**Kick-off memo: heavy six-axis floor robot**

System integrators who equip car-body and palletising lines want a six-axis robot arm for spot-welding guns, press tending and full cartons. They compare data sheets before they invite offers, so the ratings below are firm. We plan 400 a year. It is a mid-priced machine: cost matters, but not ahead of uptime.

**Work**
- 225 kg at the tool flange, plus 30 kg of tool gear on the elbow
- Reach 2,702 mm, from the swivel axis to the wrist centre
- Wrist moments: 1,350 N m about roll and bend, 700 N m about twist
- Speeds in °/s: swivel 100, shoulder 90, elbow 97, roll and bend 120, twist 190
- Travel: swivel 180° each way, elbow 150° in all, bend 110° each way, roll and twist 300° each way
- Return to a taught point within 0.2 mm
- Position known after a power cut, without homing
- End stops on the three main axes that stop a loaded arm at full speed (ISO 10218-1)

**Site**
- At most 1,300 kg; base with its sockets within 900 x 650 mm
- Existing floor plates, measured from the swivel axis: M20 bolts at (±195, ±240) and (±240, ±195) mm, 20 mm pins at (290, ±238)
- Tools to ISO 9409-1-125-6-M10, and older tools with six M10 on a 92 mm circle and a 63 mm centring
- Our existing cabinet holds the drives: 400 V three-phase, 5 kW
- Two 6 bar air lines to the elbow
- Weld spatter, dust and cooling water: IP54 for the body, IP67 for the wrist

We are heavy machine builders who cut our own gears. We can't grind gear flanks after hardening, and our deburring drum takes nothing longer than 300 mm.

The designer's answer:

## What the shoulder has to hold

I use links of 1,150 mm (lower arm), 300 mm up and 1,225 mm along (forearm), with the shoulder 325 mm ahead of the swivel axis. With the lower arm 76° forward, the reach is 325 + 1,150 sin 76° + √(300² + 1,225²) = 2,702 mm.

The payload at the flange then acts 2.63 m from the shoulder: 225 × 9.81 × 2.63 = 5.8 kN m. With my estimate of the links' weight, the total is about 13.6 kN m. That figure drives the layout.

| Question | Chosen | Alternative | Why it loses |
|---|---|---|---|
| Shoulder load | gas spring beside the arm | larger motor alone | 13,600 / (261 × 0.85) = 61 N m continuous, against 35 |
| | | counterweight 0.6 m behind | 8,900 / (9.81 × 0.6) = 1,510 kg, more than the whole robot may weigh |
| Elbow drive | motor and reducer at the elbow | parallel rod from the shoulder | over 150° its lever falls to cos 75° = 26% at both ends |
| Wrist motors | behind the elbow's gear case | in the wrist | 30 kg moved 1.2 m outward adds 0.35 kN m at the shoulder, and cables must cross roll and bend |
| Swivel motor | beside the axis, through a centre gear | on the axis | it fills the centre, so the cables must wrap round the outside |

The spring gives 26 kN extended and 35 kN closed. Fully forward it pushes with 34 kN on a lever of 0.26 m: 8.9 kN m. Fully back, at 60°, the lever is only 0.14 m and it gives 28 × 0.14 = 3.9 kN m. The rear end is therefore the shoulder's hard case.

## Six drives within 4,000 rpm

The required speeds cap the ratios. Joint torque is motor torque × ratio × 0.85.

| Axis | Needed, kN m | Ratio | Rated, kN m | Motor rpm |
|---|---|---|---|---|
| Swivel | acceleration only | 4 × 50 | 4.9 | 3,330 |
| Shoulder | with the payload alone, about 4.7 forward, 7.8 back | 261 | 7.8 | 3,915 |
| Elbow | 5.5 plus the forearm | 247 | 6.1 | 3,990 |
| Roll, bend | 1.35 | 2 × 81 | 1.58 | 3,240 |
| Twist | 0.70 | 2 × 41 | 0.80 | 2,600 |

- **Swivel:** I estimate 3,600 kg m² at full stretch. The peak of 12.3 kN m brings that to 100°/s in 0.5 s at best.
- **Elbow:** 225 kg at 1.26 m gives 2.8 kN m, the wrist moment 1.35 and a 110 kg wrist 1.4. Little is left for the forearm itself. Before release its weight and the elbow load must be added; above 6.1 kN m the elbow needs the shoulder's 35 N m motor.

All six reducers are bought cycloidal units whose own main bearings carry the next link. The motors are bought with brakes and absolute encoders. A cell in the base keeps the encoders' turn counts through a power cut.

## A half turn each way, with cables through the middle

A 112-tooth gear, module 2.5, runs on bearings round a cable tube of 84 mm bore. A 28-tooth pinion drives it. The harness lies in a loose turn in the base drum, which opens and closes like a clock spring, and then rises through the tube.

A fixed stop would cost part of the circle through its own width. A dog under the turret therefore swings a lever 32° to either side before it meets a buffer.

## Three motions into a wet wrist

The wrist motors hang back over the elbow axis, so they add little moment there. Three spur pairs turn three concentric shafts: the outer feeds roll, the middle bend, the inner twist. Mitre gears turn the corners, and three equal gears under a lid carry twist past the bend axis. No cable enters the forearm or wrist, so nothing limits roll and twist to less than a turn.

We can't grind flanks, so the hob and mill cut the finished teeth, thinned for what hardening moves. Backlash is 0.25 mm at the swivel and 0.2 mm in the elbow's gear case. It lies ahead of the reducers, which divide it.

The forearm's thinnest section is a tube of 176 mm outside and 150 inside. With payload, wrist weight and full wrist moment it carries 3.65 kN m: 3.65 × 10⁶ / 253,000 = 14 MPa. Sand-cast A356-T6 endures about 60 MPa in fatigue, so I chose aluminium, which saves weight where the lever is long; hard stops and notches have still to be added to the sum.

## Materials and processes at 400 a year

| Pieces | Material | Process and its demands |
|---|---|---|
| Base, turret, lower arm, elbow housing, wrist base, rocking body, spring eyes | ductile iron | sand cast round cores, machined; draft and 4 mm of stock on most faces |
| Forearm, gear lid | aluminium A356 | sand cast, machined; the foundry ages the forearm to T6 |
| Motor plate; bend cover, eye caps, bearing plug | aluminium 6061-T6 | milled; turned |
| Spur and bevel gears | 16MnCr5 | hobbed or milled, case-hardened, seats ground |
| Long shafts, spring pins, idler pin, swivel dog | 42CrMo4 | turned; bearing and pilot seats ground, except on the dog |
| Cartridge, sleeves, spacers, retainer, cable tube, tool flange | C45 | turned |
| Brackets, saddles, sheet covers, connector plate | S235 | laser-cut, folded where needed |
| Stop lever | S355 | laser-cut, faced |
| Grommet, liners; gasket | NBR | compression moulded; die-cut |
| Tube bush | acetal | turned |
| Encoder board | FR4 | etched, assembled |

Sand casting suits the large hollow links: a pattern pays at this volume, and cores form the gear rooms and cable ways.

## Hoses, cables and grease

From the turret the harness and two 8 mm air hoses go up the arm's right side. Five clamps hold them, with loops at shoulder and elbow. O-rings and sealant close the fixed faces, and lip seals the turning shafts. Six nipples serve the grease rooms; the gears under the lid are greased through its plugs.

## Building and servicing it

1. The base is built on a stand, because fourteen M16 screws hold the turret from below. The floor cover follows.
2. Shoulder reducer, motor and lower arm go on. The spring is fitted empty and charged on its pins.
3. The elbow is built as a unit and bolted to the arm. Roll tube, forearm and wrist follow.
4. The two inner shafts slide in from behind, before the motor plate and motors.
5. Harness and connector plate come last.

Seven screws behind the wrist base's disc need an angle head. For a change of the cell the connector plate hangs off the base with every earth wire still attached.

## Check against the brief

| Target | Verdict |
|---|---|
| 225 kg, 30 kg on the elbow | not shown: the elbow has almost no margin with the forearm level, and the shoulder none fully back |
| Reach 2,702 mm | met |
| Wrist moments | drives met: 1,580 and 800 N m rated; the reducers' main bearings to be tested |
| Speeds | within the motors' 4,000 rpm, the elbow with almost no margin; under full load to be tested, as 5.5 kW gives the shoulder's motor only 13 N m at 3,915 rpm, where lifting forward takes 21 (elbow: 11 against 26); the overload curves must cover that, or the motors must grow |
| Travel | met: swivel ±180°, elbow 176°, bend ±125°, roll and twist ±360° |
| Return within 0.2 mm | to be tested; swivel mesh play alone is 0.25 / 140 / 50 × 2,702 = 0.10 mm |
| Position after a power cut | met by encoders and cell |
| Full-speed end stops | **missed** |
| 1,300 kg | met: 1,080 kg |
| Base 900 x 650 mm | met: about 805 x 556 mm |
| Floor plate, both tool patterns | met; ISO tools centre on the 160 mm spigot, as the recess is the older tools' 63 mm; one with an 80 mm plug would need an adapter |
| 400 V, 5 kW | to be tested on a real cycle; the motors' ratings add up to 20 kW, and lifting the payload at 90°/s takes 4.7 × 1.57 = 7.4 kW, so mean power and the cabinet's peak must be calculated |
| Two air lines | met |
| IP54, IP67 | to be tested |
| Weld spatter | open: the harness sleeve needs a fabric that resists it |
| 400 a year | processes chosen for it |
| Mid price | not costed |
| Uptime | no figure yet; work out the lives of reducers, gears and harness |

**End stops.** A loaded swivel at full speed holds ½ × 3,600 × 1.75² = 5.5 kJ. The pad is 56 x 22 x 20 mm, or 25 cm³, so it would have to take 220 J per cm³. At a teaching speed of 0.25 m/s it is ½ × 3,600 × (0.25 / 2.7)² = 15 J, or 0.6 J per cm³, without the motor's push; for faster impacts the pads are unproven. Before release, swivel, shoulder and elbow each need a larger absorber, sized to stop a loaded arm at full speed, and stop parts that carry its force. Going forward, the shoulder's must halt the arm before the gas spring is fully closed. The model still has only the small pads and their present stop parts.

**Shoulder, fully back.** With the full wrist moment and the elbow load I estimate 9.05 kN m. The motor's limit is 1% higher (35 × 261 = 9.1 kN m without losses), too close for an estimate, and lifting from there uses its overload. The shoulder needs a stronger gas spring or a larger motor before release.

**Edges.** The cable guide, elbow bracket, motor plate, connector plate and floor cover are too long for the drum, and some casting edges stay square. We dress them by hand with file and hand grinder, breaking each edge by about 0.5 mm: the sheet pieces while they are still flat, the castings and the motor plate after machining. Painting and zinc plating follow. The roll tube, bend tube and twist bar are too long for the drum as well: their turned edges are chamfered on the lathe, and we take the burrs off their splines with file and wire brush once the teeth are cut.

design.py (build123d, millimetres) builds the pieces and their assembly, and ends with product, the parts list, where each made piece names the folder of its shop programs. Its other words: bodies: what moves as one, the first standing still; joins: how the copies of a body hold; joints: a tree, each at 0 in the pose drawn; stops: copies that meet at the end of a range; loops: pins that close a linkage; couples: gears, screws, belts and cables; followers: pushed along until they touch; order: each copy with the way it comes from, and how far; show: about six seconds of the product at work; stands: false if it is held, hung or bolted down; mounted: what a wall, door or bench holds; pushed: stays until it is moved on; yearly: how many are made in a year; spec: the ratings, loads, sizes and flows of such a product; drives: what moves each axis; tools: tool points with their payload; harnesses: wires and cables with their ends, holds and runs, cut to length. Part 1 of 5:

FILE: design.py
"""Six-axis floor robot: 225 kg payload, 2702 mm reach. The axes are swivel, shoulder, elbow, roll, bend and twist."""

import math
from collections import namedtuple
from functools import cache

from build123d import *


# ---------------------------------------------------------------- Kinds of size
# A machined feature is cut from one side ("+Z", "-Y" ...). Its place is given on the two other axes,
# in the order x, y, z, and its levels on the side's own axis.
Seat = namedtuple("Seat", "side at d floor top cored fit", defaults=(0, False))  # round face or bore; a fit is H7 with a lead-in
Flat = namedtuple("Flat", "side low high floor top corner", defaults=(40,))  # face or pocket between two corners
Back = namedtuple("Back", "side d root floor top")  # far side of a flange, from its rim d in to the root
Holes = namedtuple("Holes", "side points d top depth kind", defaults=("drill",))  # drill, flat, ream, tap or tap through
Slot = namedtuple("Slot", "side start end floor top")  # one pass of the end mill, between two centres
Teeth = namedtuple("Teeth", "module count start end thinned")  # thinned: what comes off each tooth for play
Round = namedtuple("Round", "outside inside", defaults=((),))  # contours of (diameter, z), z rising
Leg = namedtuple("Leg", "corners holes taps", defaults=((), ()))  # a flat of a bent piece; x runs from the bend before it
Bent = namedtuple("Bent", "thickness legs bends")  # bends: (angle, inside radius)
Bearing = namedtuple("Bearing", "name bore outside width")
Clip = namedtuple("Clip", "shaft bore outside width")  # DIN 471
ORings = namedtuple("ORings", "body bore cord places")  # each place's z points the way that the ring comes from
Bevel = namedtuple("Bevel", "module count front back")  # mitre gear; faces measured from the apex
Motor = namedtuple("Motor", "square flange pilot circle screw shaft reach key stator brake cap length socket", defaults=(26,))
Screws = namedtuple("Screws", "body d length frame side points level")
Stop = namedtuple("Stop", "side at away floor top width")  # the middle of a buffer's face, and the angle toward the cast cradle behind it

PITCH = {3: 0.5, 4: 0.7, 5: 0.8, 6: 1, 8: 1.25, 10: 1.5, 12: 1.75, 16: 2, 20: 2.5, 24: 3}
CLEAR = {3: 3.4, 4: 4.5, 5: 5.5, 6: 6.6, 8: 9, 10: 11, 12: 13.5, 16: 17.5}
HEAD = {3: 5.5, 4: 7, 5: 8.5, 6: 10, 8: 13, 10: 16, 12: 18, 16: 24}  # ISO 4762
KEY_RISE = {6: 2.5, 8: 3, 10: 3}  # DIN 6885: how far a key of that width stands out of its shaft
CENTRE = (0, 0)
STOCK, DRAFT, LEAD, EDGE = 4, 1.5, 0.8, 0.5  # machining stock, draft, lead-in of seats, chamfer of turned edges
SLIP, EASY, TIGHT, SNUG = 0.04, 0.1, 0.05, 0.02  # off a shaft's diameter, off a large spigot's, on one that is pressed, and on or off a ground one
END_MILL = 20
PINION_THINNED, CENTRE_THINNED, WHEEL_THINNED, TRANSFER_THINNED, BEVEL_THINNED, PRESSURE_ANGLE = 0.08, 0.17, 0.12, 0.06, 0.03, 20
HUB_PLAY, SOCKET_PLAY = 0.12, 0.06  # of a spline in a hardened hub, which a ground pilot centres, and of one that is soft in both parts
SHIM = 0.5  # DIN 988, behind every mitre gear; each pack is picked in steps of 0.05 to set its mesh
GROOVES = {1.5: (1.15, 2), 2: (1.5, 2.7), 3: (2.3, 4)}  # cord of an O-ring: depth and width of its groove, for 23 to 25% of squeeze
RANGES = {"swivel": (-180, 180), "shoulder": (-60, 76), "elbow": (-86, 90), "roll": (-360, 360), "bend": (-125, 125), "twist": (-360, 360)}
# A buffer is a solid urethane pad, bonded to a steel block that bears on a milled cradle
BUFFER_LONG, BUFFER_PAD, BUFFER_BACK, BUFFER_SCREW = 56, 20, 40, 8  # its long side; from its face to the block, and to the cradle
BACKING = 36  # the wall behind a cradle
STOP_GAP = 1  # degrees from the end of a range to its buffer
ZERO_PIN, WRIST_PIN = 10, 6  # gauge pins, which enter a hole in each link when their axis stands at zero


def sign(side):
    return 1 if side[0] == "+" else -1


def polar(radius, angle, at=CENTRE):
    return at[0] + radius * math.cos(math.radians(angle)), at[1] + radius * math.sin(math.radians(angle))


def ring(radius, count, first=0, at=CENTRE):
    return [polar(radius, first + 360 * k / count, at) for k in range(count)]


def arcs(radius, middles, count, step, at=CENTRE):
    """Groups of count places, step degrees apart, about each middle angle."""
    return [polar(radius, middle + step * (k - (count - 1) / 2), at) for middle in middles for k in range(count)]


def grid(us, vs):
    return [(u, v) for u in us for v in vs]


def both_sides(half):
    """An outline from its half below the first axis."""
    return [*half, *((u, -v, *rest) for u, v, *rest in reversed(half))]


def oblong(u0, v0, u1, v1, radius=0):
    return [(u0, v0, radius), (u1, v0, radius), (u1, v1, radius), (u0, v1, radius)]


def steps(start, *lands, bore=False):
    """The contour of a shaft or bore from lands (diameter, end), with each outer edge chamfered."""
    way, points = -1 if bore else 1, []
    for k, (d, end) in enumerate(lands):
        before, after = (min(EDGE, way * (d - lands[n][0]) / 4) if 0 <= n < len(lands) else EDGE for n in (k - 1, k + 1))
        points += [(d - 2 * way * before, start), (d, start + before)] if before > 0 else [(d, start)]
        points += [(d, end - after), (d - 2 * way * after, end)] if after > 0 else [(d, end)]
        start = end
    return points


def bores(start, *lands):
    return steps(start, *lands, bore=True)


def grooved(bore, cord, level, end, play=EASY):
    """The lands of a spigot that seals in that bore with an O-ring."""
    depth, width = GROOVES[cord]
    return (bore - play, level - width / 2), (bore - 2 * depth, level + width / 2), (bore - play, end)


def grease_way(side, at, top, wall):
    """The thread for a nipple or plug, drilled on through a thick wall."""
    return [Holes(side, [at], 10, top, 14, "tap"), Holes(side, [at], 8, top - sign(side) * 14, wall - 14)]


def tapered(contour, d, length):
    """A contour whose far end runs to that diameter, as a lead-in."""
    (land, _), (_, end) = contour[-2:]
    return [*contour[:-2], (land, end - length), (d, end)]


def ramped(contour, land, d, length):
    """A contour whose land of that size ends in a lead-in, which runs down to d."""
    k = [size for size, _ in contour].index(land) + 3
    return [*tapered(contour[:k], d, length), *contour[k:]]


def coned(contour, d):
    """A contour whose small step up to that diameter is a cone."""
    k = [size for size, _ in contour].index(d)
    return [*contour[:k - 1], (d, contour[k - 1][1] + 2 * EDGE), *contour[k + 1:]]


def stop_behind(angle, turn, radius, centre, floor, top, width):
    """The stop for a lug whose face comes to that angle at the end of its range."""
    angle += turn * STOP_GAP
    return Stop("-Y", polar(radius, angle, centre), angle + 90 * turn, floor, top, width)


def buffer_height(stop):
    return abs(stop.top - stop.floor)


def block_middle(stop):
    return polar((BUFFER_PAD + BUFFER_BACK) / 2, stop.away, stop.at)


def buffer_seats(stops, thread=14):
    """One pass mills a block's bed and the cradle's face behind it."""
    beds = [Slot(stop.side, *ring((stop.width + END_MILL) / 2, 2, stop.away + 90, block_middle(stop)), stop.floor, stop.top) for stop in stops]
    return [*beds, Holes(stops[0].side, [block_middle(stop) for stop in stops], BUFFER_SCREW, stops[0].floor, thread, "tap")]


def run_out(socket):
    """Diameter, start and end of the groove behind a blind spline, in which the shaper's cutter runs out."""
    return tip(socket) + 1, socket.start - 6, socket.start


def tip(teeth):
    return teeth.module * (teeth.count + 2)


def relief(teeth):
    """The neck behind a spline, in which the hob runs out."""
    return teeth.module * (teeth.count - 2.5) - 0.3


def minor(teeth):
    """The bore of a hub before its spline is broached."""
    return teeth.module * (teeth.count - 1.6)


def cone_point(bevel, height):
    """(diameter, z) on a mitre gear's back cone, so many modules above the pitch cone."""
    radius, lift = bevel.module * bevel.count / 2, height * bevel.module * math.sqrt(0.5)
    return 2 * (radius + lift), radius - lift


def bevel_head(bevel):
    """The contour of a mitre gear's blank: tip cone, land and back cone."""
    d, z = cone_point(bevel, 0.8)
    return [(d * bevel.front / z, bevel.front), (d - 0.8, z * (d - 0.8) / d), (d - 0.8, z + 0.4), (d - 2 * (bevel.back - z), bevel.back)]


# ---------------------------------------------------------------- Links and pose
SHOULDER_AT = (325, 650)
ARM_LENGTH, ELBOW_OFFSET, FOREARM_LENGTH, FLANGE_REACH = 1150, 300, 1225, 250
LEAN, RISE, BEND = -38, 19, 76  # lower arm from upright, forearm above level, flange below the forearm's line

FLOOR = Location()
ARM = Pos(SHOULDER_AT[0], 0, SHOULDER_AT[1]) * Rot(0, LEAN, 0)  # z along the lower arm
ELBOW = ARM * Pos(0, 0, ARM_LENGTH) * Rot(0, -LEAN - RISE, 0)  # x along the forearm
FOREARM = ELBOW * Pos(0, 0, ELBOW_OFFSET)
WRIST = FOREARM * Pos(FOREARM_LENGTH, 0, 0)
HAND = WRIST * Rot(0, BEND, 0)  # x toward the flange

# ---------------------------------------------------------------- Motors, bearings and seals
BIG = Motor(square=180, flange=18, pilot=114.3, circle=200, screw=12, shaft=35, reach=70, key=10, stator=135, brake=188, cap=96, length=228)
LONG = BIG._replace(stator=170, brake=223, length=263, socket=40)
SMALL = Motor(square=130, flange=12, pilot=110, circle=145, screw=8, shaft=24, reach=40, key=8, stator=112, brake=155, cap=80, length=192)
MOTOR_SHOULDER, PILOT_RING, SOCKET_MOUTH = 8, 2.8, 26
# Bearings and seals
CENTRE_BEARING = Bearing("ball bearing 6820 C3", 100, 125, 13)
EYE_BEARING = Bearing("double-row cylindrical roller bearing NNF 5010", 50, 80, 40)
SWIVEL_PINION_BEARING = Bearing("ball bearing 6012 C3", 60, 95, 18)
PINION_BEARING = Bearing("ball bearing 6809 C3", 45, 58, 7)
ROLL_BEARING = Bearing("ball bearing 6013 C3", 65, 100, 18)
NEST_BEARING = Bearing("ball bearing 6810 C3", 50, 65, 7)
BAR_BEARING = Bearing("BEARING 6002", 15, 32, 9)
CARTRIDGE_BEARING = Bearing("angular contact bearing 7008, matched for light preload", 40, 68, 15)
CORE_BEARING = Bearing("needle roller and angular contact ball bearing NKIA 5903", 17, 30, 18)  # separable: each ring is pressed home by itself
TAIL_BEARING = Bearing("sealed ball bearing 6803 C3", 17, 26, 5)  # greased for life: it lies on the dry side of the core seal
MITRE_BEARING = Bearing("ball bearing 6208", 40, 80, 18)
TRUNNION_BEARING = Bearing("ball bearing 6812 C3", 60, 78, 10)
CROSS_BEARING = Bearing("BEARING 6004", 20, 42, 12)
IDLER_BEARING = Bearing("double-row ball bearing 4203", 17, 40, 16)
INPUT_SEAL = Bearing("FKM rubber lip seal", 55, 72, 8)
EYE_SEAL = Bearing("FKM rubber lip seal", 58, 72, 8)
TRUNNION_SEAL = Bearing("FKM rubber lip seal", 60, 85, 8)
RETAINER_SEAL = Bearing("FKM rubber lip seal", 70, 90, 10)  # shuts the gear case off from the hollow forearm
# These four close the gaps between the forearm's three shafts at both ends
ROLL_TUBE_SEAL = Bearing("NBR rubber lip seal G", 45, 55, 4)
BEND_TUBE_SEAL = Bearing("NBR rubber lip seal G", 25, 35, 4)
CARTRIDGE_SEAL = Bearing("FKM rubber lip seal", 45, 72, 8)
CORE_SEAL = Bearing("NBR rubber lip seal G", 17, 25, 3)
SEAL_GRIP = 0.15  # the oversize of a lip seal's rim, DIN 3760


def grip(bearing):
    """The interference of the one ring that turns against its load (k5, M6). The other slides into an H7 bore or onto an h6 shaft, between shoulders.
    A matched pair keeps its preload only on a js4 shaft, where its nut holds it."""
    return SNUG / 10 if bearing == CARTRIDGE_BEARING else SNUG if bearing == CENTRE_BEARING else SNUG / 2


def journal(bearing):
    return bearing.bore + grip(bearing)


def pocket(bearing):
    return bearing.outside - grip(bearing)


def motor_holes(motor, at=CENTRE):
    return ring(motor.circle / 2, 4, 45, at)


# ---------------------------------------------------------------- Base
BASE_REAR, FOOT_TOP, BASE_FLOOR, BOX_TOP, BASE_TOP = -440, 30, 16, 240, 190
FOOT_OUTLINE = both_sides([(BASE_REAR + 2, -278, 10), (328, -278, 32), (328, -178, 50), (303, -125, 80)])
DRUM_OUTLINE = both_sides([(-330, -146, 20), (-234, -206, -42), (0, 0, 268), (258, -164, -32), (277, -113, 18)])  # cable tunnel, drum and nose
BOX_OUTLINE = both_sides([(BASE_REAR + 3, -275, 24), (-280, -275, 55)])
ANCHORS = grid((-195, 195), (-240, 240)) + grid((-240, 240), (-195, 195))  # for M20 floor bolts
SWIVEL_SPIGOT, SWIVEL_CASE_HOLES = 410, ring(233, 16, 11.25)
SWIVEL_INLET = Holes("+Y", [(0, 244)], 10, 218, 27)  # low in the reducer's case, so that the grease rises to the gears
WINDOW = (-212, 52, 212, 196, 16)
PLATE_HOLES = grid((-226, -75, 75, 226), (39, 209)) + grid((-226, 226), (124,))
BRIDGE_AT = -330
BRIDGE_HOLES = grid((BRIDGE_AT + 15,), (-14, 14))
FLOOR_COVER, FLOOR_SEAT, FLOOR_HOLES, COVER_SHEET = 488, 8, ring(236, 12, 15), 2  # closes the core hole under the drum
# The swivel's dog swings a lever aside until it meets a buffer, so that the turret stops just past a half turn each way
DOG_AT, DOG_NOSE, LEVER_AT, LEVER_SEAT, LEVER_WASHER = (300, 0), 44, (-392, 0), 243, 1.5
LEVER_LENGTH, LEVER_WIDTH, LEVER_THICKNESS, LEVER_SWING, PIVOT, PIVOT_LENGTH = 120, 36, 18, 32, 16, 20
SWIVEL_STOPS = [Stop("+Z", polar(LEVER_WIDTH / 2, turn * (LEVER_SWING + 90), polar(70, turn * LEVER_SWING, LEVER_AT)), turn * (LEVER_SWING + 90),
                     LEVER_SEAT, LEVER_SEAT + 22, BUFFER_LONG) for turn in (-1, 1)]
# Each protective conductor has a screw of its own on a bare rib behind the window: the supply's, the plate's, the lower arm's and the six motors'
EARTH_RIB, EARTH_FACE, EARTH_BACK, EARTH_TOP = (0, 140), -392, -379, 78
EARTH_HOLES = grid(range(EARTH_RIB[0] + 10, EARTH_RIB[1], 15), (EARTH_TOP - 10,))
EARTH_FLAT = Flat("-X", (EARTH_RIB[0] - 5, WINDOW[1] + 4), (EARTH_RIB[1] + 5, EARTH_TOP + 1), EARTH_FACE, EARTH_FACE - STOCK, 0)
PLATE_FLAT = Flat("-X", (-300, -45), (300, 275), BASE_REAR, BASE_REAR - 7)
DRAIN_AT, DRAIN_HOLE = (0, 208), 10  # in the floor cover; a channel under the foot leads off from it
SWIVEL_ZERO, DRUM_TOP = (255, -90), 180
BASE_CUTS = [
    Flat("-Z", (-480, -305), (355, 305), 0, -STOCK),
    Seat("-Z", CENTRE, FLOOR_COVER + 2, FLOOR_SEAT, 0, 446),
    Slot("-Z", (0, 230), (0, 290), 3, 0),
    Holes("-Z", FLOOR_HOLES, 5, FLOOR_SEAT, BASE_FLOOR - FLOOR_SEAT, "tap through"),
    Holes("-Z", ANCHORS, 22, 0, FOOT_TOP),
    Holes("-Z", grid((290,), (-238, 238)), 20, 0, 14, "ream"),  # locating pins
    Holes("-Z", BRIDGE_HOLES, 11, 0, 10, "flat"),
    Holes("-Z", BRIDGE_HOLES, CLEAR[6], 10, BASE_FLOOR - 10),
    Seat("+Z", CENTRE, 524, BASE_TOP, BASE_TOP + STOCK, 396),
    Seat("+Z", CENTRE, SWIVEL_SPIGOT, 168, BASE_TOP, 396, True),
    Holes("+Z", SWIVEL_CASE_HOLES, 16, BASE_TOP, 28, "tap"),
    Holes("+Z", ANCHORS, 36, FOOT_TOP + 4, 6, "flat"),
    Seat("+Z", LEVER_AT, 46, LEVER_SEAT, LEVER_SEAT + STOCK),
    Holes("+Z", [LEVER_AT], 12, LEVER_SEAT, 21, "tap"),
    *buffer_seats(SWIVEL_STOPS),
    Holes("+Z", [SWIVEL_ZERO], ZERO_PIN, DRUM_TOP, 10, "ream"),
    PLATE_FLAT,
    EARTH_FLAT,
    Holes("-X", PLATE_HOLES, 6, BASE_REAR, 11, "tap"),
    Holes("-X", EARTH_HOLES, 6, EARTH_FACE, EARTH_BACK - EARTH_FACE, "tap through"),
]
PLATE_OUTLINE, PLATE_THICKNESS = oblong(-238, 28, 238, 220, 10), 6
GASKET, GASKET_HOLE, GASKET_STOP = 2, 11.6, 1.6  # washers that sit in its holes stop the squeeze at 20%
PLATE_BACK = BASE_REAR - GASKET_STOP
PLATE_FACE = PLATE_BACK - PLATE_THICKNESS
SOCKETS = [(-55, 88), (-55, 160)]  # power and encoders, size 24 B bulkhead housings
SOCKET_CUTOUT = (112, 36)
SOCKET_HOLES = grid((-65, 65), (-16, 16))
EARTH_AT, AIR_PORTS, UNION_HOLE, UNION_SHANK = (-145, 68), grid((-165,), (110, 160)), 16.5, 18
AIR_THREAD, LOCK_WASHER = 16.662, 0.7  # Rc 3/8 (ISO 7-1), DIN 6798
BOARD_AT, BOARD_SIZE, BOARD_THICKNESS, BOARD_STAND = (100, 124), (150, 90), 1.6, 14
BOARD_HOLES = grid((-70, 0, 70), (-40, 40))
CELL_AT, HOLDER_HOLES = (10, -16), [(2.75, 6), (49.25, -6)]  # the back-up cell's holder
STANDOFFS = [(BOARD_AT[0] + u, BOARD_AT[1] + v) for u, v in BOARD_HOLES]
SOCKET_SCREWS = [(y + u, z + v) for y, z in SOCKETS for u, v in SOCKET_HOLES]

# ---------------------------------------------------------------- Turret and swivel drive
TURRET_SEAT, DECK_TOP, TUBE_SEAT, SWIVEL_MOTOR_SEAT = 310, 378, 385, 455
TURRET_WALL, SHOULDER_SEAT, SHOULDER_MOTOR_SEAT = 102, 105, 150
SWIVEL_OUTPUT, SHOULDER_OUTPUT = 384, 276
CENTRE_TEETH, SWIVEL_PINION_TEETH = Teeth(2.5, 112, 322, 346, CENTRE_THINNED), Teeth(2.5, 28, 108, 134, PINION_THINNED)
SWIVEL_MOTOR_AT = (-CENTRE_TEETH.module * (CENTRE_TEETH.count + SWIVEL_PINION_TEETH.count) / 2, 0)
SWIVEL_OUTPUT_HOLES = arcs(170, [0], 14, 22.5)
CENTRE_GEAR_HOLES, TUBE_HOLES = ring(82, 6), ring(62, 4, 45)
SHOULDER_OUTPUT_HOLES = arcs(126, (0, 90, 180, 270), 6, 11)
SHOULDER_WALL_HOLES = [(SHOULDER_AT[0] + u, SHOULDER_AT[1] + v) for u, v in SHOULDER_OUTPUT_HOLES]
CHIN_AT, CHIN_RADIUS, CHIN_NECK, PIN_SEAT, PIN_SHANK, PIN_DEPTH = (395, 385), 69, -54, -72, 52, 50
PIN_FLOOR, PIN_BOSS_END = PIN_SEAT + PIN_DEPTH + 2, 22
PINION_SEAT, DOG_SEAT, DOG_SPIGOT, DOG_NECK, DOG_RIM, DOG_FLANGE, DOG_HOLES = 355, 309, 60, 64, 112, 16, ring(44, 6, 30)
DOG_SCREWS = [(DOG_AT[0] + u, v) for u, v in DOG_HOLES]
FRONT_LUG, REAR_LUG, LUG_RADIUS = (30, 45), (147, 162), 226  # the stop lugs on the lower arm's hub: angles of their faces
SHOULDER_STOPS = [stop_behind(face - limit, turn, LUG_RADIUS, SHOULDER_AT, 98, 98 - BUFFER_LONG, 32)
                  for face, limit, turn in zip((REAR_LUG[1], FRONT_LUG[0]), RANGES["shoulder"], (1, -1))]
SHOULDER_ZERO = LUG_RADIUS, sum(REAR_LUG) / 2  # radius and angle
SHIPPING_LUGS, SIDE_BOSSES = grid((-180, 180), (336,)), grid((-62, 30), (412, 465))
MAST_HOLES, MAST_SEAT = grid((118,), (-28, 28)), 384
BRACKET_HOLES, BRACKET_SEAT = [(125, -198), (178, -166)], 362
DECK_PLUG, PORT_RADIUS = (70, -90), 104  # grease outlet on the deck, and ports beside the shoulder and elbow motors
SHOULDER_PLUG = polar(PORT_RADIUS, 90, SHOULDER_AT)
BACK_PAD, BACK_PAD_SIDE = (72, 770, 140, 815, 5), 156
CABLE_EXIT, CABLE_ENTRY = (160, 465), (-10, 520)
SOLID_RIM = -45, 40, 120  # angles about the shoulder: along this arc the hub and the cowl are one wall, and the core ends bluntly at each end of it
COWL = [  # contour lines of the turret's side: y, then (x, z) from the throat over the hub and down the back
    (TURRET_WALL, [(468, 470), (498, 550), (525, 650), (498, 750), (425, 823), (325, 850), (170, 832), (10, 765),
                   (-145, 645), (-240, 505), (-228, 374), (-120, 326), (100, 320), (330, 310), (432, 318), (470, 385)]),
    (145, [(464, 470), (494, 551), (520, 650), (494, 748), (423, 819), (325, 845), (171, 825), (14, 756),
           (-136, 637), (-230, 502), (-220, 377), (-118, 329), (100, 323), (330, 314), (429, 323), (464, 386)]),
    (190, [(440, 470), (452, 555), (458, 645), (441, 727), (390, 792), (310, 820), (175, 803), (28, 734),
           (-110, 620), (-196, 497), (-190, 385), (-105, 335), (100, 328), (322, 325), (408, 338), (438, 392)]),
    (228, [(340, 470), (340, 540), (335, 610), (318, 675), (285, 725), (235, 752), (150, 742), (45, 682),
           (-66, 590), (-142, 492), (-140, 398), (-78, 349), (90, 340), (245, 344), (305, 365), (332, 410)]),
    (254, [(170, 470), (170, 500), (166, 530), (157, 556), (142, 576), (118, 588), (82, 586), (30, 566),
           (-34, 528), (-86, 478), (-88, 415), (-48, 380), (55, 374), (125, 384), (154, 405), (167, 437)]),
]
TURRET_CUTS = [
    Seat("-Z", CENTRE, 450, 306, 306 - STOCK, 290),
    Seat("-Z", CENTRE, SWIVEL_OUTPUT, TURRET_SEAT, 306, 290, True),
    Holes("-Z", SWIVEL_OUTPUT_HOLES, 16, TURRET_SEAT, 28, "tap"),
    Seat("-Z", DOG_AT, DOG_RIM + 12, DOG_SEAT, DOG_SEAT - STOCK),
    Seat("-Z", DOG_AT, DOG_SPIGOT, DOG_SEAT + 11, DOG_SEAT, 0, True),
    Holes("-Z", DOG_SCREWS, 12, DOG_SEAT, 22, "tap"),
    Holes("-Z", [SWIVEL_ZERO], ZERO_PIN, 313, 40, "ream"),
    Flat("+Z", (-310, -135), (-42, 82), SWIVEL_MOTOR_SEAT, SWIVEL_MOTOR_SEAT + STOCK),
    Seat("+Z", SWIVEL_MOTOR_AT, BIG.pilot, SWIVEL_MOTOR_SEAT - 7, SWIVEL_MOTOR_SEAT, 98, True),
    Seat("+Z", SWIVEL_MOTOR_AT, SWIVEL_PINION_BEARING.outside, PINION_SEAT - 2, PINION_SEAT + 21, 84, True),
    Holes("+Z", motor_holes(BIG, SWIVEL_MOTOR_AT), 12, SWIVEL_MOTOR_SEAT, 20, "tap"),
    Seat("+Z", CENTRE, 156, TUBE_SEAT, TUBE_SEAT + STOCK, 96),
    Seat("+Z", CENTRE, 108, 350, TUBE_SEAT, 96, True),
    Holes("+Z", TUBE_HOLES, 6, TUBE_SEAT, 14, "tap"),
    Holes("+Z", MAST_HOLES, 36, MAST_SEAT + STOCK, STOCK, "flat"),
    Holes("+Z", MAST_HOLES, 8, MAST_SEAT, 17, "tap"),
    Holes("+Z", BRACKET_HOLES, 36, BRACKET_SEAT + STOCK, STOCK, "flat"),
    Holes("+Z", BRACKET_HOLES, 8, BRACKET_SEAT, 17, "tap"),
    Holes("+Z", [DECK_PLUG], 20, DECK_TOP, 2, "flat"),
    Holes("+Z", [DECK_PLUG], 10, DECK_TOP - 2, 22, "tap through"),
    Seat("-Y", SHOULDER_AT, 350, 99, 99 - STOCK, 48),
    Seat("-Y", SHOULDER_AT, SHOULDER_OUTPUT, SHOULDER_SEAT, 99, 48, True),
    Seat("-Y", SHOULDER_AT, INPUT_SEAL.outside, SHOULDER_SEAT + 10, SHOULDER_SEAT, 48, True),
    Seat("-Y", CHIN_AT, 150, PIN_SEAT, PIN_SEAT - STOCK),
    Seat("-Y", CHIN_AT, PIN_SHANK, PIN_FLOOR, PIN_SEAT, 36, True),
    Holes("-Y", [CHIN_AT], 16, PIN_FLOOR, 28, "tap"),
    *buffer_seats(SHOULDER_STOPS),
    Holes("-Y", [polar(*SHOULDER_ZERO, SHOULDER_AT)], ZERO_PIN, TURRET_WALL, 8, "ream"),
    Holes("-Y", SHIPPING_LUGS, 50, -236, STOCK, "flat"),
    Holes("-Y", SHIPPING_LUGS, 20, -232, 32, "tap"),
    Seat("+Y", SHOULDER_AT, 300, SHOULDER_MOTOR_SEAT, SHOULDER_MOTOR_SEAT + STOCK, 48),
    Seat("+Y", SHOULDER_AT, BIG.pilot, SHOULDER_MOTOR_SEAT - 7, SHOULDER_MOTOR_SEAT, 48, True),
    Holes("+Y", SHOULDER_WALL_HOLES, 20, SHOULDER_MOTOR_SEAT, 13, "flat"),
    Holes("+Y", SHOULDER_WALL_HOLES, CLEAR[12], SHOULDER_MOTOR_SEAT - 13, 32),
    Holes("+Y", motor_holes(BIG, SHOULDER_AT), 12, SHOULDER_MOTOR_SEAT, 20, "tap"),
    *grease_way("+Y", SHOULDER_PLUG, SHOULDER_MOTOR_SEAT, SHOULDER_MOTOR_SEAT - SHOULDER_SEAT),
    Holes("+Y", grid((294, 356), (876,)), 12, 182, 26),  # sensor bracket
    Holes("+Y", SIDE_BOSSES, 32, 262, STOCK, "flat"),
    Holes("+Y", SIDE_BOSSES, 8, 258, 14, "tap"),
    Holes("+Y", SHIPPING_LUGS, 50, 254, STOCK, "flat"),
    Holes("+Y", SHIPPING_LUGS, 20, 250, 32, "tap"),
]
CENTRE_SPIGOT = 140 - SLIP
CENTRE_GEAR = Round(steps(310, (CENTRE_SPIGOT, 322), (tip(CENTRE_TEETH), 346)), bores(310, (119, 320), (pocket(CENTRE_BEARING), 346)))
TUBE_TOP, TUBE_BORE, TUBE_FOOT, BUSH_SEAT, TUBE_RINGS = TUBE_SEAT + 8, 84, 98, 86, (200, 368)  # and the heights of its two O-rings
CABLE_TUBE = Round(
    steps(176, *grooved(TUBE_FOOT, 3, TUBE_RINGS[0], 316), (CENTRE_BEARING.bore, 346), *grooved(108, 3, TUBE_RINGS[1], TUBE_SEAT), (140, TUBE_TOP)),
    [(BUSH_SEAT + 1, 176), (BUSH_SEAT, 176.5), (BUSH_SEAT, 194), (TUBE_BORE, 194), (TUBE_BORE, TUBE_SEAT + 4), (92, TUBE_TOP)])
# The harness glides round the bush. It has room to grow when warm, and hangs by its groove on four pins, which the reducer's bore keeps in the tube
BUSH_PIN, BUSH_PIN_LENGTH, BUSH_PIN_AT, BUSH_PIN_SIDES = 4, 8, (0, 183), ("+X", "+Y", "-X", "-Y")
TUBE_PIN_HOLES = [Holes(side, [BUSH_PIN_AT], BUSH_PIN, sign(side) * TUBE_FOOT / 2, 7, "ream") for side in BUSH_PIN_SIDES]
TUBE_BUSH = Round(steps(160, (TUBE_FOOT - 1, 176), (BUSH_SEAT - 0.4, BUSH_PIN_AT[1] - 2.1), (80, BUSH_PIN_AT[1] + 2.1), (BUSH_SEAT - 0.4, 193)),
                  [(93, 160), (80, 163), (73, 168), (70, 176), (70, 187), (76, 193)])
BUNDLE, ARM_BUNDLE = 29, 24  # what rubber grips of the whole harness, and of the part that goes up the arm
CUP, CUP_FLOOR, GROMMET_NECK, GROMMET_TOP = 44, TUBE_TOP - 16, TUBE_TOP - 32, TUBE_TOP + 4  # the grommet's cup, in which the bare cores are potted

# ---------------------------------------------------------------- Lower arm
HUB_RADIUS, HEAD_RADIUS, HEAD_AT, ARM_WALL = 198, 148, (0, ARM_LENGTH), 13
ARM_OUTER, HEAD_OUTER, HEAD_FACE, HUB_RIM, HEAD_RIM, HUB_SEAT, HEAD_SEAT = -70, -118, -132, 95, 26, 45, -80
ARM_SIDE = [(0, 0, HUB_RADIUS), (1036, 400, -900), (362, 975, -250), (*HEAD_AT, HEAD_RADIUS), (-362, 975, -250), (-1036, 400, -900)]
KNEE, CRANK = (88, 620), 11  # where the inner face turns in toward the head, and by how much
ARM_FRONT = [(ARM_OUTER, -260), (HUB_RIM + STOCK, -260), (HUB_RIM + STOCK, 190, 900), (*KNEE, 300),
             (HEAD_RIM + STOCK, KNEE[1] + (KNEE[0] - HEAD_RIM - STOCK) / math.tan(math.radians(CRANK)), 300),
             (HEAD_RIM + STOCK, 1360), (HEAD_OUTER, 1360), (HEAD_OUTER, 1015, 120), (ARM_OUTER, 735, 300)]
COVER_TILT = Rot(CRANK, 0, 0)
COVER_AT, COVER_SEAT, COVER_DIAMETER = (0, 720), 200, 126  # square to the cranked face
COVER_HOLES = ring(55, 4, 45, COVER_AT)
CORE_HOLE_AT, ARM_PIN_AT, STAY_SEAT, STAY_AT = (0, 408), (38, 720), -150, 790
STAY_HOLES, STAY_PAD, ROUND_PAD_AT = grid((-30, 0), (STAY_AT,)), (-48, 18), (0, 935)
SHOULDER_SPIGOT, ELBOW_OUTPUT = 310, 224
SHOULDER_CASE_HOLES = arcs(169, (62, 152, 242, 332), 8, 9.5)
ELBOW_OUTPUT_HOLES = arcs(98, (45, 165, 285), 4, 15) + arcs(72, (45, 165, 285), 3, 20)
HEAD_HOLES = [(u, ARM_LENGTH + v) for u, v in ELBOW_OUTPUT_HOLES]
HUB_NIPPLE, LUG_TOP = (0, -95), 92
ELBOW_DOG, ELBOW_DOG_RADIUS, ELBOW_DOG_TOP = (-116, -102), 195, 53  # on the inner face below the head
ELBOW_ZERO = 187, sum(ELBOW_DOG) / 2
ARM_EARTH, ARM_EARTH_SEAT = (-70, 680), ARM_OUTER + 1.5  # a bare spot behind the cable guide
ARM_CUTS = [
    Seat("+Y", CENTRE, 410, HUB_RIM, HUB_RIM + STOCK, 350),
    Seat("+Y", CENTRE, 366, HUB_SEAT + STOCK, HUB_RIM, 350),
    Seat("+Y", CENTRE, 366, HUB_SEAT, HUB_SEAT + STOCK, 296),
    Seat("+Y", CENTRE, SHOULDER_SPIGOT, 27, HUB_SEAT, 296, True),
    Seat("+Y", HEAD_AT, 330, HEAD_RIM, HEAD_RIM + STOCK, 260),
    Seat("+Y", HEAD_AT, ELBOW_OUTPUT, HEAD_SEAT, HEAD_SEAT + 6, 0, True),
    Holes("+Y", [polar(*SHOULDER_ZERO)], ZERO_PIN, LUG_TOP, 34, "ream"),
    Holes("+Y", [polar(*ELBOW_ZERO, HEAD_AT)], ZERO_PIN, ELBOW_DOG_TOP, 10, "ream"),
    Holes("-Y", [polar(*SHOULDER_ZERO)], CLEAR[12], 0, 60, "flat"),
    Holes("-Y", SHOULDER_CASE_HOLES, 20, ARM_OUTER, 55, "flat"),
    Holes("-Y", SHOULDER_CASE_HOLES, CLEAR[12], ARM_OUTER + 55, 60),
    Holes("-Y", HEAD_HOLES, 20, HEAD_FACE, 14, "flat"),
    Holes("-Y", HEAD_HOLES, CLEAR[12], HEAD_FACE + 14, 38),
    Seat("-Y", ARM_PIN_AT, 136, PIN_SEAT, PIN_SEAT - 12),
    Seat("-Y", ARM_PIN_AT, PIN_SHANK, PIN_FLOOR, PIN_SEAT, 0, True),
    Holes("-Y", [ARM_PIN_AT], 16, PIN_FLOOR, 28, "tap"),
    Holes("-Y", [ARM_EARTH], 20, ARM_OUTER, ARM_EARTH_SEAT - ARM_OUTER, "flat"),
    Holes("-Y", [ARM_EARTH], 6, ARM_EARTH_SEAT, ARM_OUTER + ARM_WALL - ARM_EARTH_SEAT, "tap through"),
    Holes("-Y", [HUB_NIPPLE], 24, ARM_OUTER, 12, "flat"),
    Holes("-Y", [HUB_NIPPLE], 10, ARM_OUTER + 12, 10, "tap through"),
    *grease_way("-Y", HEAD_AT, HEAD_FACE, HEAD_SEAT - HEAD_FACE),
    Flat("-X", (-95, STAY_AT - 60), (65, STAY_AT + 60), STAY_SEAT, STAY_SEAT - STOCK),
    Holes("-X", STAY_HOLES, 10, STAY_SEAT, 18, "tap"),
]
ARM_COVER_CUTS = [Seat("+Y", COVER_AT, COVER_DIAMETER + 4, COVER_SEAT, COVER_SEAT + 6, 84), Holes("+Y", COVER_HOLES, 5, COVER_SEAT, 10, "tap")]

# ---------------------------------------------------------------- Balancer
BALANCER_Y, EYE_INNER, EYE_OUTER, EYE_SHOULDER, EYE_NECK = -117, -78, -152, -94, 100
UPPER_EYE_RADIUS, CYLINDER_END, BALANCER_SHUT, BALANCER_OPEN = 55, 612, 725, 1000  # the stroke between the eyes' centres
LOWER_PIVOT, UPPER_PIVOT = Vector(CHIN_AT[0], 0, CHIN_AT[1]), (ARM * Pos(ARM_PIN_AT[0], 0, ARM_PIN_AT[1])).position
BALANCER_LINE = UPPER_PIVOT - LOWER_PIVOT
LOWER_EYE = Pos(LOWER_PIVOT) * Rot(0, math.degrees(math.atan2(BALANCER_LINE.X, BALANCER_LINE.Z)), 0)
UPPER_EYE = LOWER_EYE * Pos(0, 0, BALANCER_LINE.length) * Rot(0, 180, 0)
PIN_END, PIN_CLIP = EYE_SHOULDER - EYE_BEARING.width, Clip(50, 47, 59, 2)
CAP_RING, PIN_SCREW_SEAT, PIN_COLLAR = PIN_END - 5, -126, 80
# An M16 screw through the pin clamps its collar on the boss with 125 kN, so the spring's moment doesn't rock the shank
BALANCER_PIN = Round(
    steps(PIN_END - 6, (49.9, PIN_END - 2.15), (PIN_CLIP.bore, PIN_END), (EYE_BEARING.bore, EYE_SHOULDER), (EYE_SEAL.bore, EYE_INNER + 1),
          (PIN_COLLAR, PIN_SEAT), (PIN_SHANK + 0.08, PIN_SEAT + PIN_DEPTH)),
    bores(PIN_END - 6, (26, PIN_SCREW_SEAT), (CLEAR[16], PIN_SEAT + PIN_DEPTH)))


def cap_holes(radius):
    return ring(radius - 8, 8, 22.5)


def eye_cuts(radius):
    return [
        Seat("+Y", CENTRE, 2 * radius + 12, EYE_INNER, EYE_INNER + STOCK, 60),
        Seat("-Y", CENTRE, 2 * radius + 12, EYE_OUTER, EYE_OUTER - STOCK, 60),
        Seat("-Y", CENTRE, pocket(EYE_BEARING), EYE_SHOULDER, EYE_OUTER, 60, True),
        Seat("-Y", CENTRE, EYE_SEAL.outside, EYE_INNER + 0.5, EYE_SHOULDER, 60, True),
        Holes("-Y", cap_holes(radius), 5, EYE_OUTER, 11, "tap"),
        Seat("+Z", (0, BALANCER_Y), 96, EYE_NECK, EYE_NECK + STOCK + 2),
        Holes("+Z", [(0, BALANCER_Y)], 24, EYE_NECK, 36, "tap"),
    ]


def eye_cap(radius):
    """Its spigot stops 0.3 short of the bearing."""
    end = PIN_END - 0.3
    return Round(steps(EYE_OUTER - 9, (2 * radius - 2, EYE_OUTER), *grooved(EYE_BEARING.outside, 2, CAP_RING, end)), [(0, EYE_OUTER), (72, EYE_OUTER), (72, end)])


def cap_cuts(radius):
    return [Holes("-Z", cap_holes(radius), 10, EYE_OUTER - 9, 5, "flat"), Holes("-Z", cap_holes(radius), CLEAR[5], EYE_OUTER - 4, 4)]


# ---------------------------------------------------------------- Elbow housing and wrist drive
ELBOW_SEAT, ELBOW_WALL, ELBOW_MOTOR_SEAT, ELBOW_SPIGOT = 55, 58, 90, 250
WRIST_MOTOR_SEAT, CASE_REAR, CASE_FLOOR, CASE_FRONT, FOREARM_SPIGOT = 128, 150, 250, 290, 200
SHAFT_AT = (0, ELBOW_OFFSET)
ELBOW_CASE_HOLES, FOREARM_HOLES = ring(143, 16, 11.25), ring(134, 20, 9)
# Gears, shafts and splines
TWIST_TEETH, BEND_TEETH, ROLL_TEETH = (Teeth(2, 64, start, start + 18, WHEEL_THINNED) for start in (152, 186, 224))
TWIST_PINION_TEETH, BEND_PINION_TEETH, ROLL_PINION_TEETH = (
    Teeth(2, 32, gear.start - 1 - WRIST_MOTOR_SEAT, gear.end + 1 - WRIST_MOTOR_SEAT, PINION_THINNED) for gear in (TWIST_TEETH, BEND_TEETH, ROLL_TEETH))
GEAR_CENTRES = ROLL_TEETH.module * (ROLL_TEETH.count + ROLL_PINION_TEETH.count) / 2
WRIST_MOTORS = [polar(GEAR_CENTRES, angle) for angle in (0, 135, 225)]  # roll, bend, twist
CASE_OUTLINE = both_sides([(-112, -112, 26), (-20, -68, 70), (134, -44, 32)])  # circles that its outline runs round
CASE_ROOM = [(*WRIST_MOTORS[2], 40), (10, -50, 48), (*WRIST_MOTORS[0], 40), (10, 50, 48), (*WRIST_MOTORS[1], 40)]
MOTOR_PLATE_HOLES = both_sides([(-124, -36), (-98, -126), (12, -114), (112, -76)])
MOTOR_PLATE_PINS = both_sides([(70, -95)])
DOWEL_DEPTH, DOWEL_SLOT = 10, (11, 8 + SNUG)  # the first dowel locates the plate by a hole; the second clocks it by a slot that points at the first
ELBOW_BRACKET_HOLES, ELBOW_BRACKET_SEAT = grid((-105,), (78, 108)), 166
ACCESSORY_HOLES, ACCESSORY_SEAT, CASE_NIPPLE = grid((205, 255), (-52, 28)), 462, (212, 222)
ELBOW_NIPPLE, CASE_PLUG = (0, -PORT_RADIUS), (20, 85)
SIDE_PAD, SIDE_PAD_HOLES = -156, grid((240, 266), (ELBOW_OFFSET - 19, ELBOW_OFFSET + 19))
ELBOW_STOPS = [stop_behind(face - limit, turn, ELBOW_DOG_RADIUS, CENTRE, ELBOW_SEAT, ELBOW_SEAT - 20, BUFFER_LONG)
               for face, limit, turn in zip(ELBOW_DOG[::-1], RANGES["elbow"], (1, -1))]
ROLL_ROW, RETAINER_SEAT, RETAINER_TOP, RETAINER_HOLES = 258, CASE_FRONT - 7, CASE_FRONT - 1, ring(60, 4, 45)  # the roll bearing and the ring that holds it in
ROLL_ROW_END = ROLL_ROW + ROLL_BEARING.width
RETAINER_RING, RETAINER_LIP = (ROLL_ROW_END + RETAINER_SEAT) / 2, RETAINER_TOP - 2  # the retainer's O-ring, and the shoulder behind its lip seal
PINION_NOSE = CASE_FLOOR + 1  # the roll and bend pinions reach into bearings in the gear case's floor
HOOD = [  # contour lines of the housing's side: y, then (x, z) from the hub's top round its back and up the front
    (ELBOW_WALL, [(0, 177), (-89, 153), (-153, 89), (-177, 0), (-153, -89), (-89, -153), (0, -177), (100, -150), (200, -62),
                  (264, 60), (282, 200), (280, 330), (262, 405), (205, 410), (168, 340), (163, 208), (100, 154)]),
    (110, [(0, 175), (-88, 152), (-152, 88), (-175, 0), (-152, -88), (-88, -152), (0, -175), (99, -148), (198, -61),
           (261, 60), (279, 198), (276, 318), (256, 384), (208, 388), (171, 328), (164, 206), (100, 153)]),
    (165, [(0, 173), (-87, 150), (-150, 87), (-173, 0), (-150, -87), (-87, -150), (0, -173), (96, -146), (188, -58),
           (247, 58), (264, 178), (257, 272), (238, 322), (208, 324), (180, 282), (164, 194), (99, 150)]),
    (200, [(0, 168), (-84, 146), (-146, 84), (-168, 0), (-146, -84), (-84, -146), (0, -168), (91, -142), (166, -52),
           (208, 50), (222, 128), (218, 180), (208, 202), (194, 204), (176, 188), (150, 160), (95, 145)]),
]


def on_shaft(points):
    return [(y, z + ELBOW_OFFSET) for y, z in points]


ELBOW_CUTS = [
    Seat("+Y", CENTRE, 308, ELBOW_MOTOR_SEAT, ELBOW_MOTOR_SEAT + 8, 48),
    Seat("+Y", CENTRE, BIG.pilot, ELBOW_MOTOR_SEAT - 7, ELBOW_MOTOR_SEAT, 48, True),
    Holes("+Y", ELBOW_CASE_HOLES, CLEAR[12], ELBOW_MOTOR_SEAT, 39),
    Holes("+Y", motor_holes(BIG), 12, ELBOW_MOTOR_SEAT, 20, "tap"),
    *grease_way("+Y", ELBOW_NIPPLE, ELBOW_MOTOR_SEAT, 39),
    Seat("-Y", CENTRE, 334, ELBOW_SEAT, ELBOW_SEAT - STOCK, 48),
    Seat("-Y", CENTRE, ELBOW_SPIGOT, ELBOW_SEAT + 7, ELBOW_SEAT, 48, True),
    Seat("-Y", CENTRE, INPUT_SEAL.outside, ELBOW_SEAT + 17, ELBOW_SEAT + 7, 48, True),
    Holes("-Y", [CASE_NIPPLE], 40, -148, STOCK, "flat"),
    Holes("-Y", [CASE_NIPPLE], 10, -144, 40, "tap through"),
    Flat("-Y", (190, ELBOW_OFFSET - 60), (310, ELBOW_OFFSET + 60), SIDE_PAD, SIDE_PAD - STOCK),
    Holes("-Y", SIDE_PAD_HOLES, 8, SIDE_PAD, 12, "tap"),
    *buffer_seats(ELBOW_STOPS, 16),
    Holes("-Y", [polar(*ELBOW_ZERO)], ZERO_PIN, ELBOW_WALL, 21, "ream"),
    Seat("+X", SHAFT_AT, 316, CASE_FRONT, CASE_FRONT + 6, 84),
    Seat("+X", SHAFT_AT, FOREARM_SPIGOT, RETAINER_SEAT, CASE_FRONT, 84, True),
    Seat("+X", SHAFT_AT, ROLL_BEARING.outside, ROLL_ROW, RETAINER_SEAT, 84, True),
    Holes("+X", on_shaft(RETAINER_HOLES), 6, RETAINER_SEAT, 12, "tap"),
    Holes("+X", on_shaft(FOREARM_HOLES), 12, CASE_FRONT, 24, "tap"),
    Flat("-X", (-180, 125), (30, 470), CASE_REAR, CASE_REAR - STOCK),
    Flat("-X", (-60, 166), (55, 260), CASE_REAR, CASE_REAR - STOCK),
    Flat("-X", (0, 180), (205, 470), CASE_REAR, CASE_REAR - 10),
    *(Seat("-X", at, PINION_BEARING.outside, PINION_NOSE + 8, CASE_FLOOR, 0, True) for at in on_shaft(WRIST_MOTORS[:2])),
    Holes("-X", on_shaft(MOTOR_PLATE_HOLES), 8, CASE_REAR, 19, "tap"),
    Holes("-X", on_shaft(MOTOR_PLATE_PINS), 8, CASE_REAR, 12, "ream"),
    Flat("+Z", (150, -110), (310, 85), ACCESSORY_SEAT, ACCESSORY_SEAT + STOCK),
    Holes("+Z", ACCESSORY_HOLES, 8, ACCESSORY_SEAT, 14, "tap"),
    Flat("+Z", (-175, 15), (-72, 168), ELBOW_BRACKET_SEAT, ELBOW_BRACKET_SEAT + STOCK),
    Holes("+Z", ELBOW_BRACKET_HOLES, 8, ELBOW_BRACKET_SEAT, 17, "tap"),
]
BAR_SHOULDER = CASE_REAR - 3  # the twist bar's bearing lies between this lip and a plug that the motors' flanges hold down
BAR_CLIP_AT, PLUG_RING = BAR_SHOULDER - BAR_BEARING.width, WRIST_MOTOR_SEAT + 3.5
MOTOR_PLATE_CUTS = [
    Holes("+Z", MOTOR_PLATE_PINS[:1], 8, CASE_REAR, DOWEL_DEPTH, "ream"),
    Seat("-Z", CENTRE, BAR_BEARING.outside, BAR_SHOULDER, WRIST_MOTOR_SEAT, 0, True),
    Seat("-Z", CENTRE, 28, CASE_REAR + 0.5, BAR_SHOULDER),
    *(Seat("-Z", at, SMALL.pilot, WRIST_MOTOR_SEAT + 6, WRIST_MOTOR_SEAT, 0, True) for at in WRIST_MOTORS),
    *(Seat("-Z", at, 74, CASE_REAR + 0.5, WRIST_MOTOR_SEAT + 6) for at in WRIST_MOTORS),
    Holes("-Z", [hole for at in WRIST_MOTORS for hole in motor_holes(SMALL, at)], 8, WRIST_MOTOR_SEAT, 16, "tap"),
    Holes("-Z", MOTOR_PLATE_HOLES, 15, WRIST_MOTOR_SEAT, 9, "flat"),
    Holes("-Z", MOTOR_PLATE_HOLES, CLEAR[8], WRIST_MOTOR_SEAT + 9, 13),
    *grease_way("-Z", CASE_PLUG, WRIST_MOTOR_SEAT, CASE_REAR - WRIST_MOTOR_SEAT),
]
BEARING_PLUG = Round(steps(WRIST_MOTOR_SEAT, *grooved(BAR_BEARING.outside, 2, PLUG_RING, BAR_CLIP_AT)), [(0, BAR_CLIP_AT - 4), (27, BAR_CLIP_AT - 4), (27, BAR_CLIP_AT)])

BEARING_RETAINER = Round(steps(ROLL_ROW_END, *grooved(ROLL_BEARING.outside, 2, RETAINER_RING, RETAINER_SEAT), (136, RETAINER_TOP)),
                         bores(ROLL_ROW_END, (RETAINER_SEAL.outside, RETAINER_LIP), (84, RETAINER_TOP)))
RETAINER_CUTS = [Holes("+Z", RETAINER_HOLES, CLEAR[6], RETAINER_TOP, RETAINER_TOP - RETAINER_SEAT)]
BAR_SPLINE, BEND_SPLINE = Teeth(1, 20, BAR_SHOULDER, 161, HUB_PLAY), Teeth(1, 42, 181.5, 200, HUB_PLAY)
ROLL_SPLINES = Teeth(1, 61, 219, 240, HUB_PLAY), Teeth(1, 61, 890, 914, SOCKET_PLAY)
BEND_SOCKET, BAR_SOCKET = Teeth(1, 36, 1058, 1093.5, SOCKET_PLAY), Teeth(0.8, 19, 1025, 1045, SOCKET_PLAY)
ROLL_PILOT, BEND_PILOT, BAR_PILOT, HOB_RUN = 64, 44.5, 24, 12  # each gear's ground bore, beyond the neck in which its shaft's hob runs out
ROLL_LAND, BEND_LAND, BAR_LAND = (spline.end + HOB_RUN for spline in (ROLL_SPLINES[0], BEND_SPLINE, BAR_SPLINE))
BAR_CLIP, BEND_CLIP, ROLL_CLIP = Clip(15, 14.3, 19, 1), Clip(44, 41.5, 52, 1.75), Clip(63, 60, 73, 2)
ROLL_TUBE = Round(ramped(  # bought ground to h8, as a seal runs on it; the taper that leads it through the lip is that of DIN 3760
    tapered(steps(219, (tip(ROLL_SPLINES[0]), 221.9), (ROLL_CLIP.bore, 224), (tip(ROLL_SPLINES[0]), ROLL_SPLINES[0].end), (relief(ROLL_SPLINES[0]), ROLL_LAND),
                  (ROLL_PILOT - SNUG, ROLL_ROW), (journal(ROLL_BEARING), ROLL_ROW_END), (RETAINER_SEAL.bore, 874), (relief(ROLL_SPLINES[1]), 890),
                  (tip(ROLL_SPLINES[1]), 914)), 58, 2.5), RETAINER_SEAL.bore, 66, 7),
    bores(219, (ROLL_TUBE_SEAL.outside, 223.5), (52, 914)))
# The bend tube and the twist bar are bought ground to h8, as seals run on them; a taper at the front leads them through the lips, and a funnel onto their stubs
BEND_TUBE = Round(
    tapered(coned(steps(181.5, (tip(BEND_SPLINE), 184.15), (BEND_CLIP.bore, 186), (tip(BEND_SPLINE), BEND_SPLINE.end), (relief(BEND_SPLINE), BEND_LAND),
                        (BEND_PILOT - SNUG, 218.5), (ROLL_TUBE_SEAL.bore, BEND_SOCKET.end)), ROLL_TUBE_SEAL.bore), 41.5, 5),
    tapered(bores(181.5, (BEND_TUBE_SEAL.outside, 186), (32, 1050), (minor(BEND_SOCKET), BEND_SOCKET.end)), 36.5, 2))
TWIST_BAR = Round(
    tapered(coned(steps(BAR_CLIP_AT - 3.2, (14.9, BAR_CLIP_AT - 1.1), (BAR_CLIP.bore, BAR_CLIP_AT), (journal(BAR_BEARING), BAR_SHOULDER), (tip(BAR_SPLINE), BAR_SPLINE.end),
                        (relief(BAR_SPLINE), BAR_LAND), (BAR_PILOT - SNUG, 180.5), (BEND_TUBE_SEAL.bore, BAR_SOCKET.end)), BEND_TUBE_SEAL.bore), 22, 4),
    [(0, 1017), (14, 1017), (14, BAR_SOCKET.end - 4), (19, BAR_SOCKET.end)])
ROLL_GEAR = Round(steps(224, (tip(ROLL_TEETH), 242), (76, ROLL_ROW)), bores(224, (minor(ROLL_SPLINES[0]), ROLL_LAND - 2), (ROLL_PILOT, ROLL_ROW)))
BEND_GEAR = Round(steps(172, (78, 186), (tip(BEND_TEETH), 204), (60, 218)),
                  bores(172, (pocket(NEST_BEARING), 179), (61, 186), (minor(BEND_SPLINE), BEND_LAND), (BEND_PILOT, 218)))
NEST_JOURNAL = NEST_BEARING.bore - SNUG / 2  # g5: it slides into its bearing out of sight, and takes only the bend tube's thrust to the rear
TWIST_GEAR = Round(tapered(steps(BAR_SHOULDER, (26, 152), (tip(TWIST_TEETH), 170), (54, 172), (NEST_JOURNAL, 180)), 48, 1.5),
                   bores(BAR_SHOULDER, (minor(BAR_SPLINE), BAR_LAND), (BAR_PILOT, 180)))


def pinion_blank(motor, teeth, neck=(), nose=()):
    """From the motor's flange face; neck and nose are the lands before and behind the teeth. The keyed bore ends in a wider one for the end washer."""
    lands = [*(neck or [(motor.shaft + 23, teeth.start)]), (tip(teeth), teeth.end), *nose]
    return Round(steps(MOTOR_SHOULDER, *lands), bores(MOTOR_SHOULDER, (motor.shaft, motor.reach + 1), (motor.shaft + 11, lands[-1][1])))


NOSE_START, NECK_END = PINION_NOSE - WRIST_MOTOR_SEAT, SWIVEL_MOTOR_SEAT - PINION_SEAT
NOSE = (48, NOSE_START), (journal(PINION_BEARING), NOSE_START + PINION_BEARING.width)
SWIVEL_PINION = pinion_blank(BIG, SWIVEL_PINION_TEETH, neck=[(58, NECK_END - 19), (journal(SWIVEL_PINION_BEARING), NECK_END), (63.5, SWIVEL_PINION_TEETH.start)])
ROLL_PINION, BEND_PINION = (pinion_blank(SMALL, teeth, nose=NOSE) for teeth in (ROLL_PINION_TEETH, BEND_PINION_TEETH))
TWIST_PINION = pinion_blank(SMALL, TWIST_PINION_TEETH)
# The input gears of shoulder and elbow come loose with their reducers. An M12 screw draws each onto the end of its motor's shaft with 70 kN, so that
# friction carries the peak torque beside the key. The gear goes in with the motor: its nose finds the reducer before its taper meets the seal
INPUT_ENDS, INPUT_NOSE, DRAW_SEAT, SEAL_WASHER = {"shoulder": 183, "elbow": 155}, 40, 128.5, 1.5


# ---------------------------------------------------------------- Forearm
FOREARM_FLANGE, COLLAR_END, ROLL_SPIGOT, ROLL_CASE_HOLES = 312, 930, 196, ring(115, 16, 11.25)
FOREARM_PAD_HOLES, FOREARM_PAD, COLLAR_PORT = grid((365, 405, 785), (-20, 20)), 106, (897, 0)
FOREARM_PADS = (346, 424, 10), (769, 801, 8)  # start, end, corner radius
FOREARM_BORE, FOREARM_WASHER, ROLL_ZERO = 150, 2.5, (114, 0)
ROLL_NOSE, ROLL_NOSE_END, ROLL_NOSE_RING, ROLL_STEP = 190, 873, 878.5, 885  # a second O-ring shuts the grease ports off from the hollow arm
ROLL_FLANGE = 950
ROLL_INLET = Holes("+X", [(0, 116)], 10, ROLL_FLANGE, 11)  # in the reducer's flange
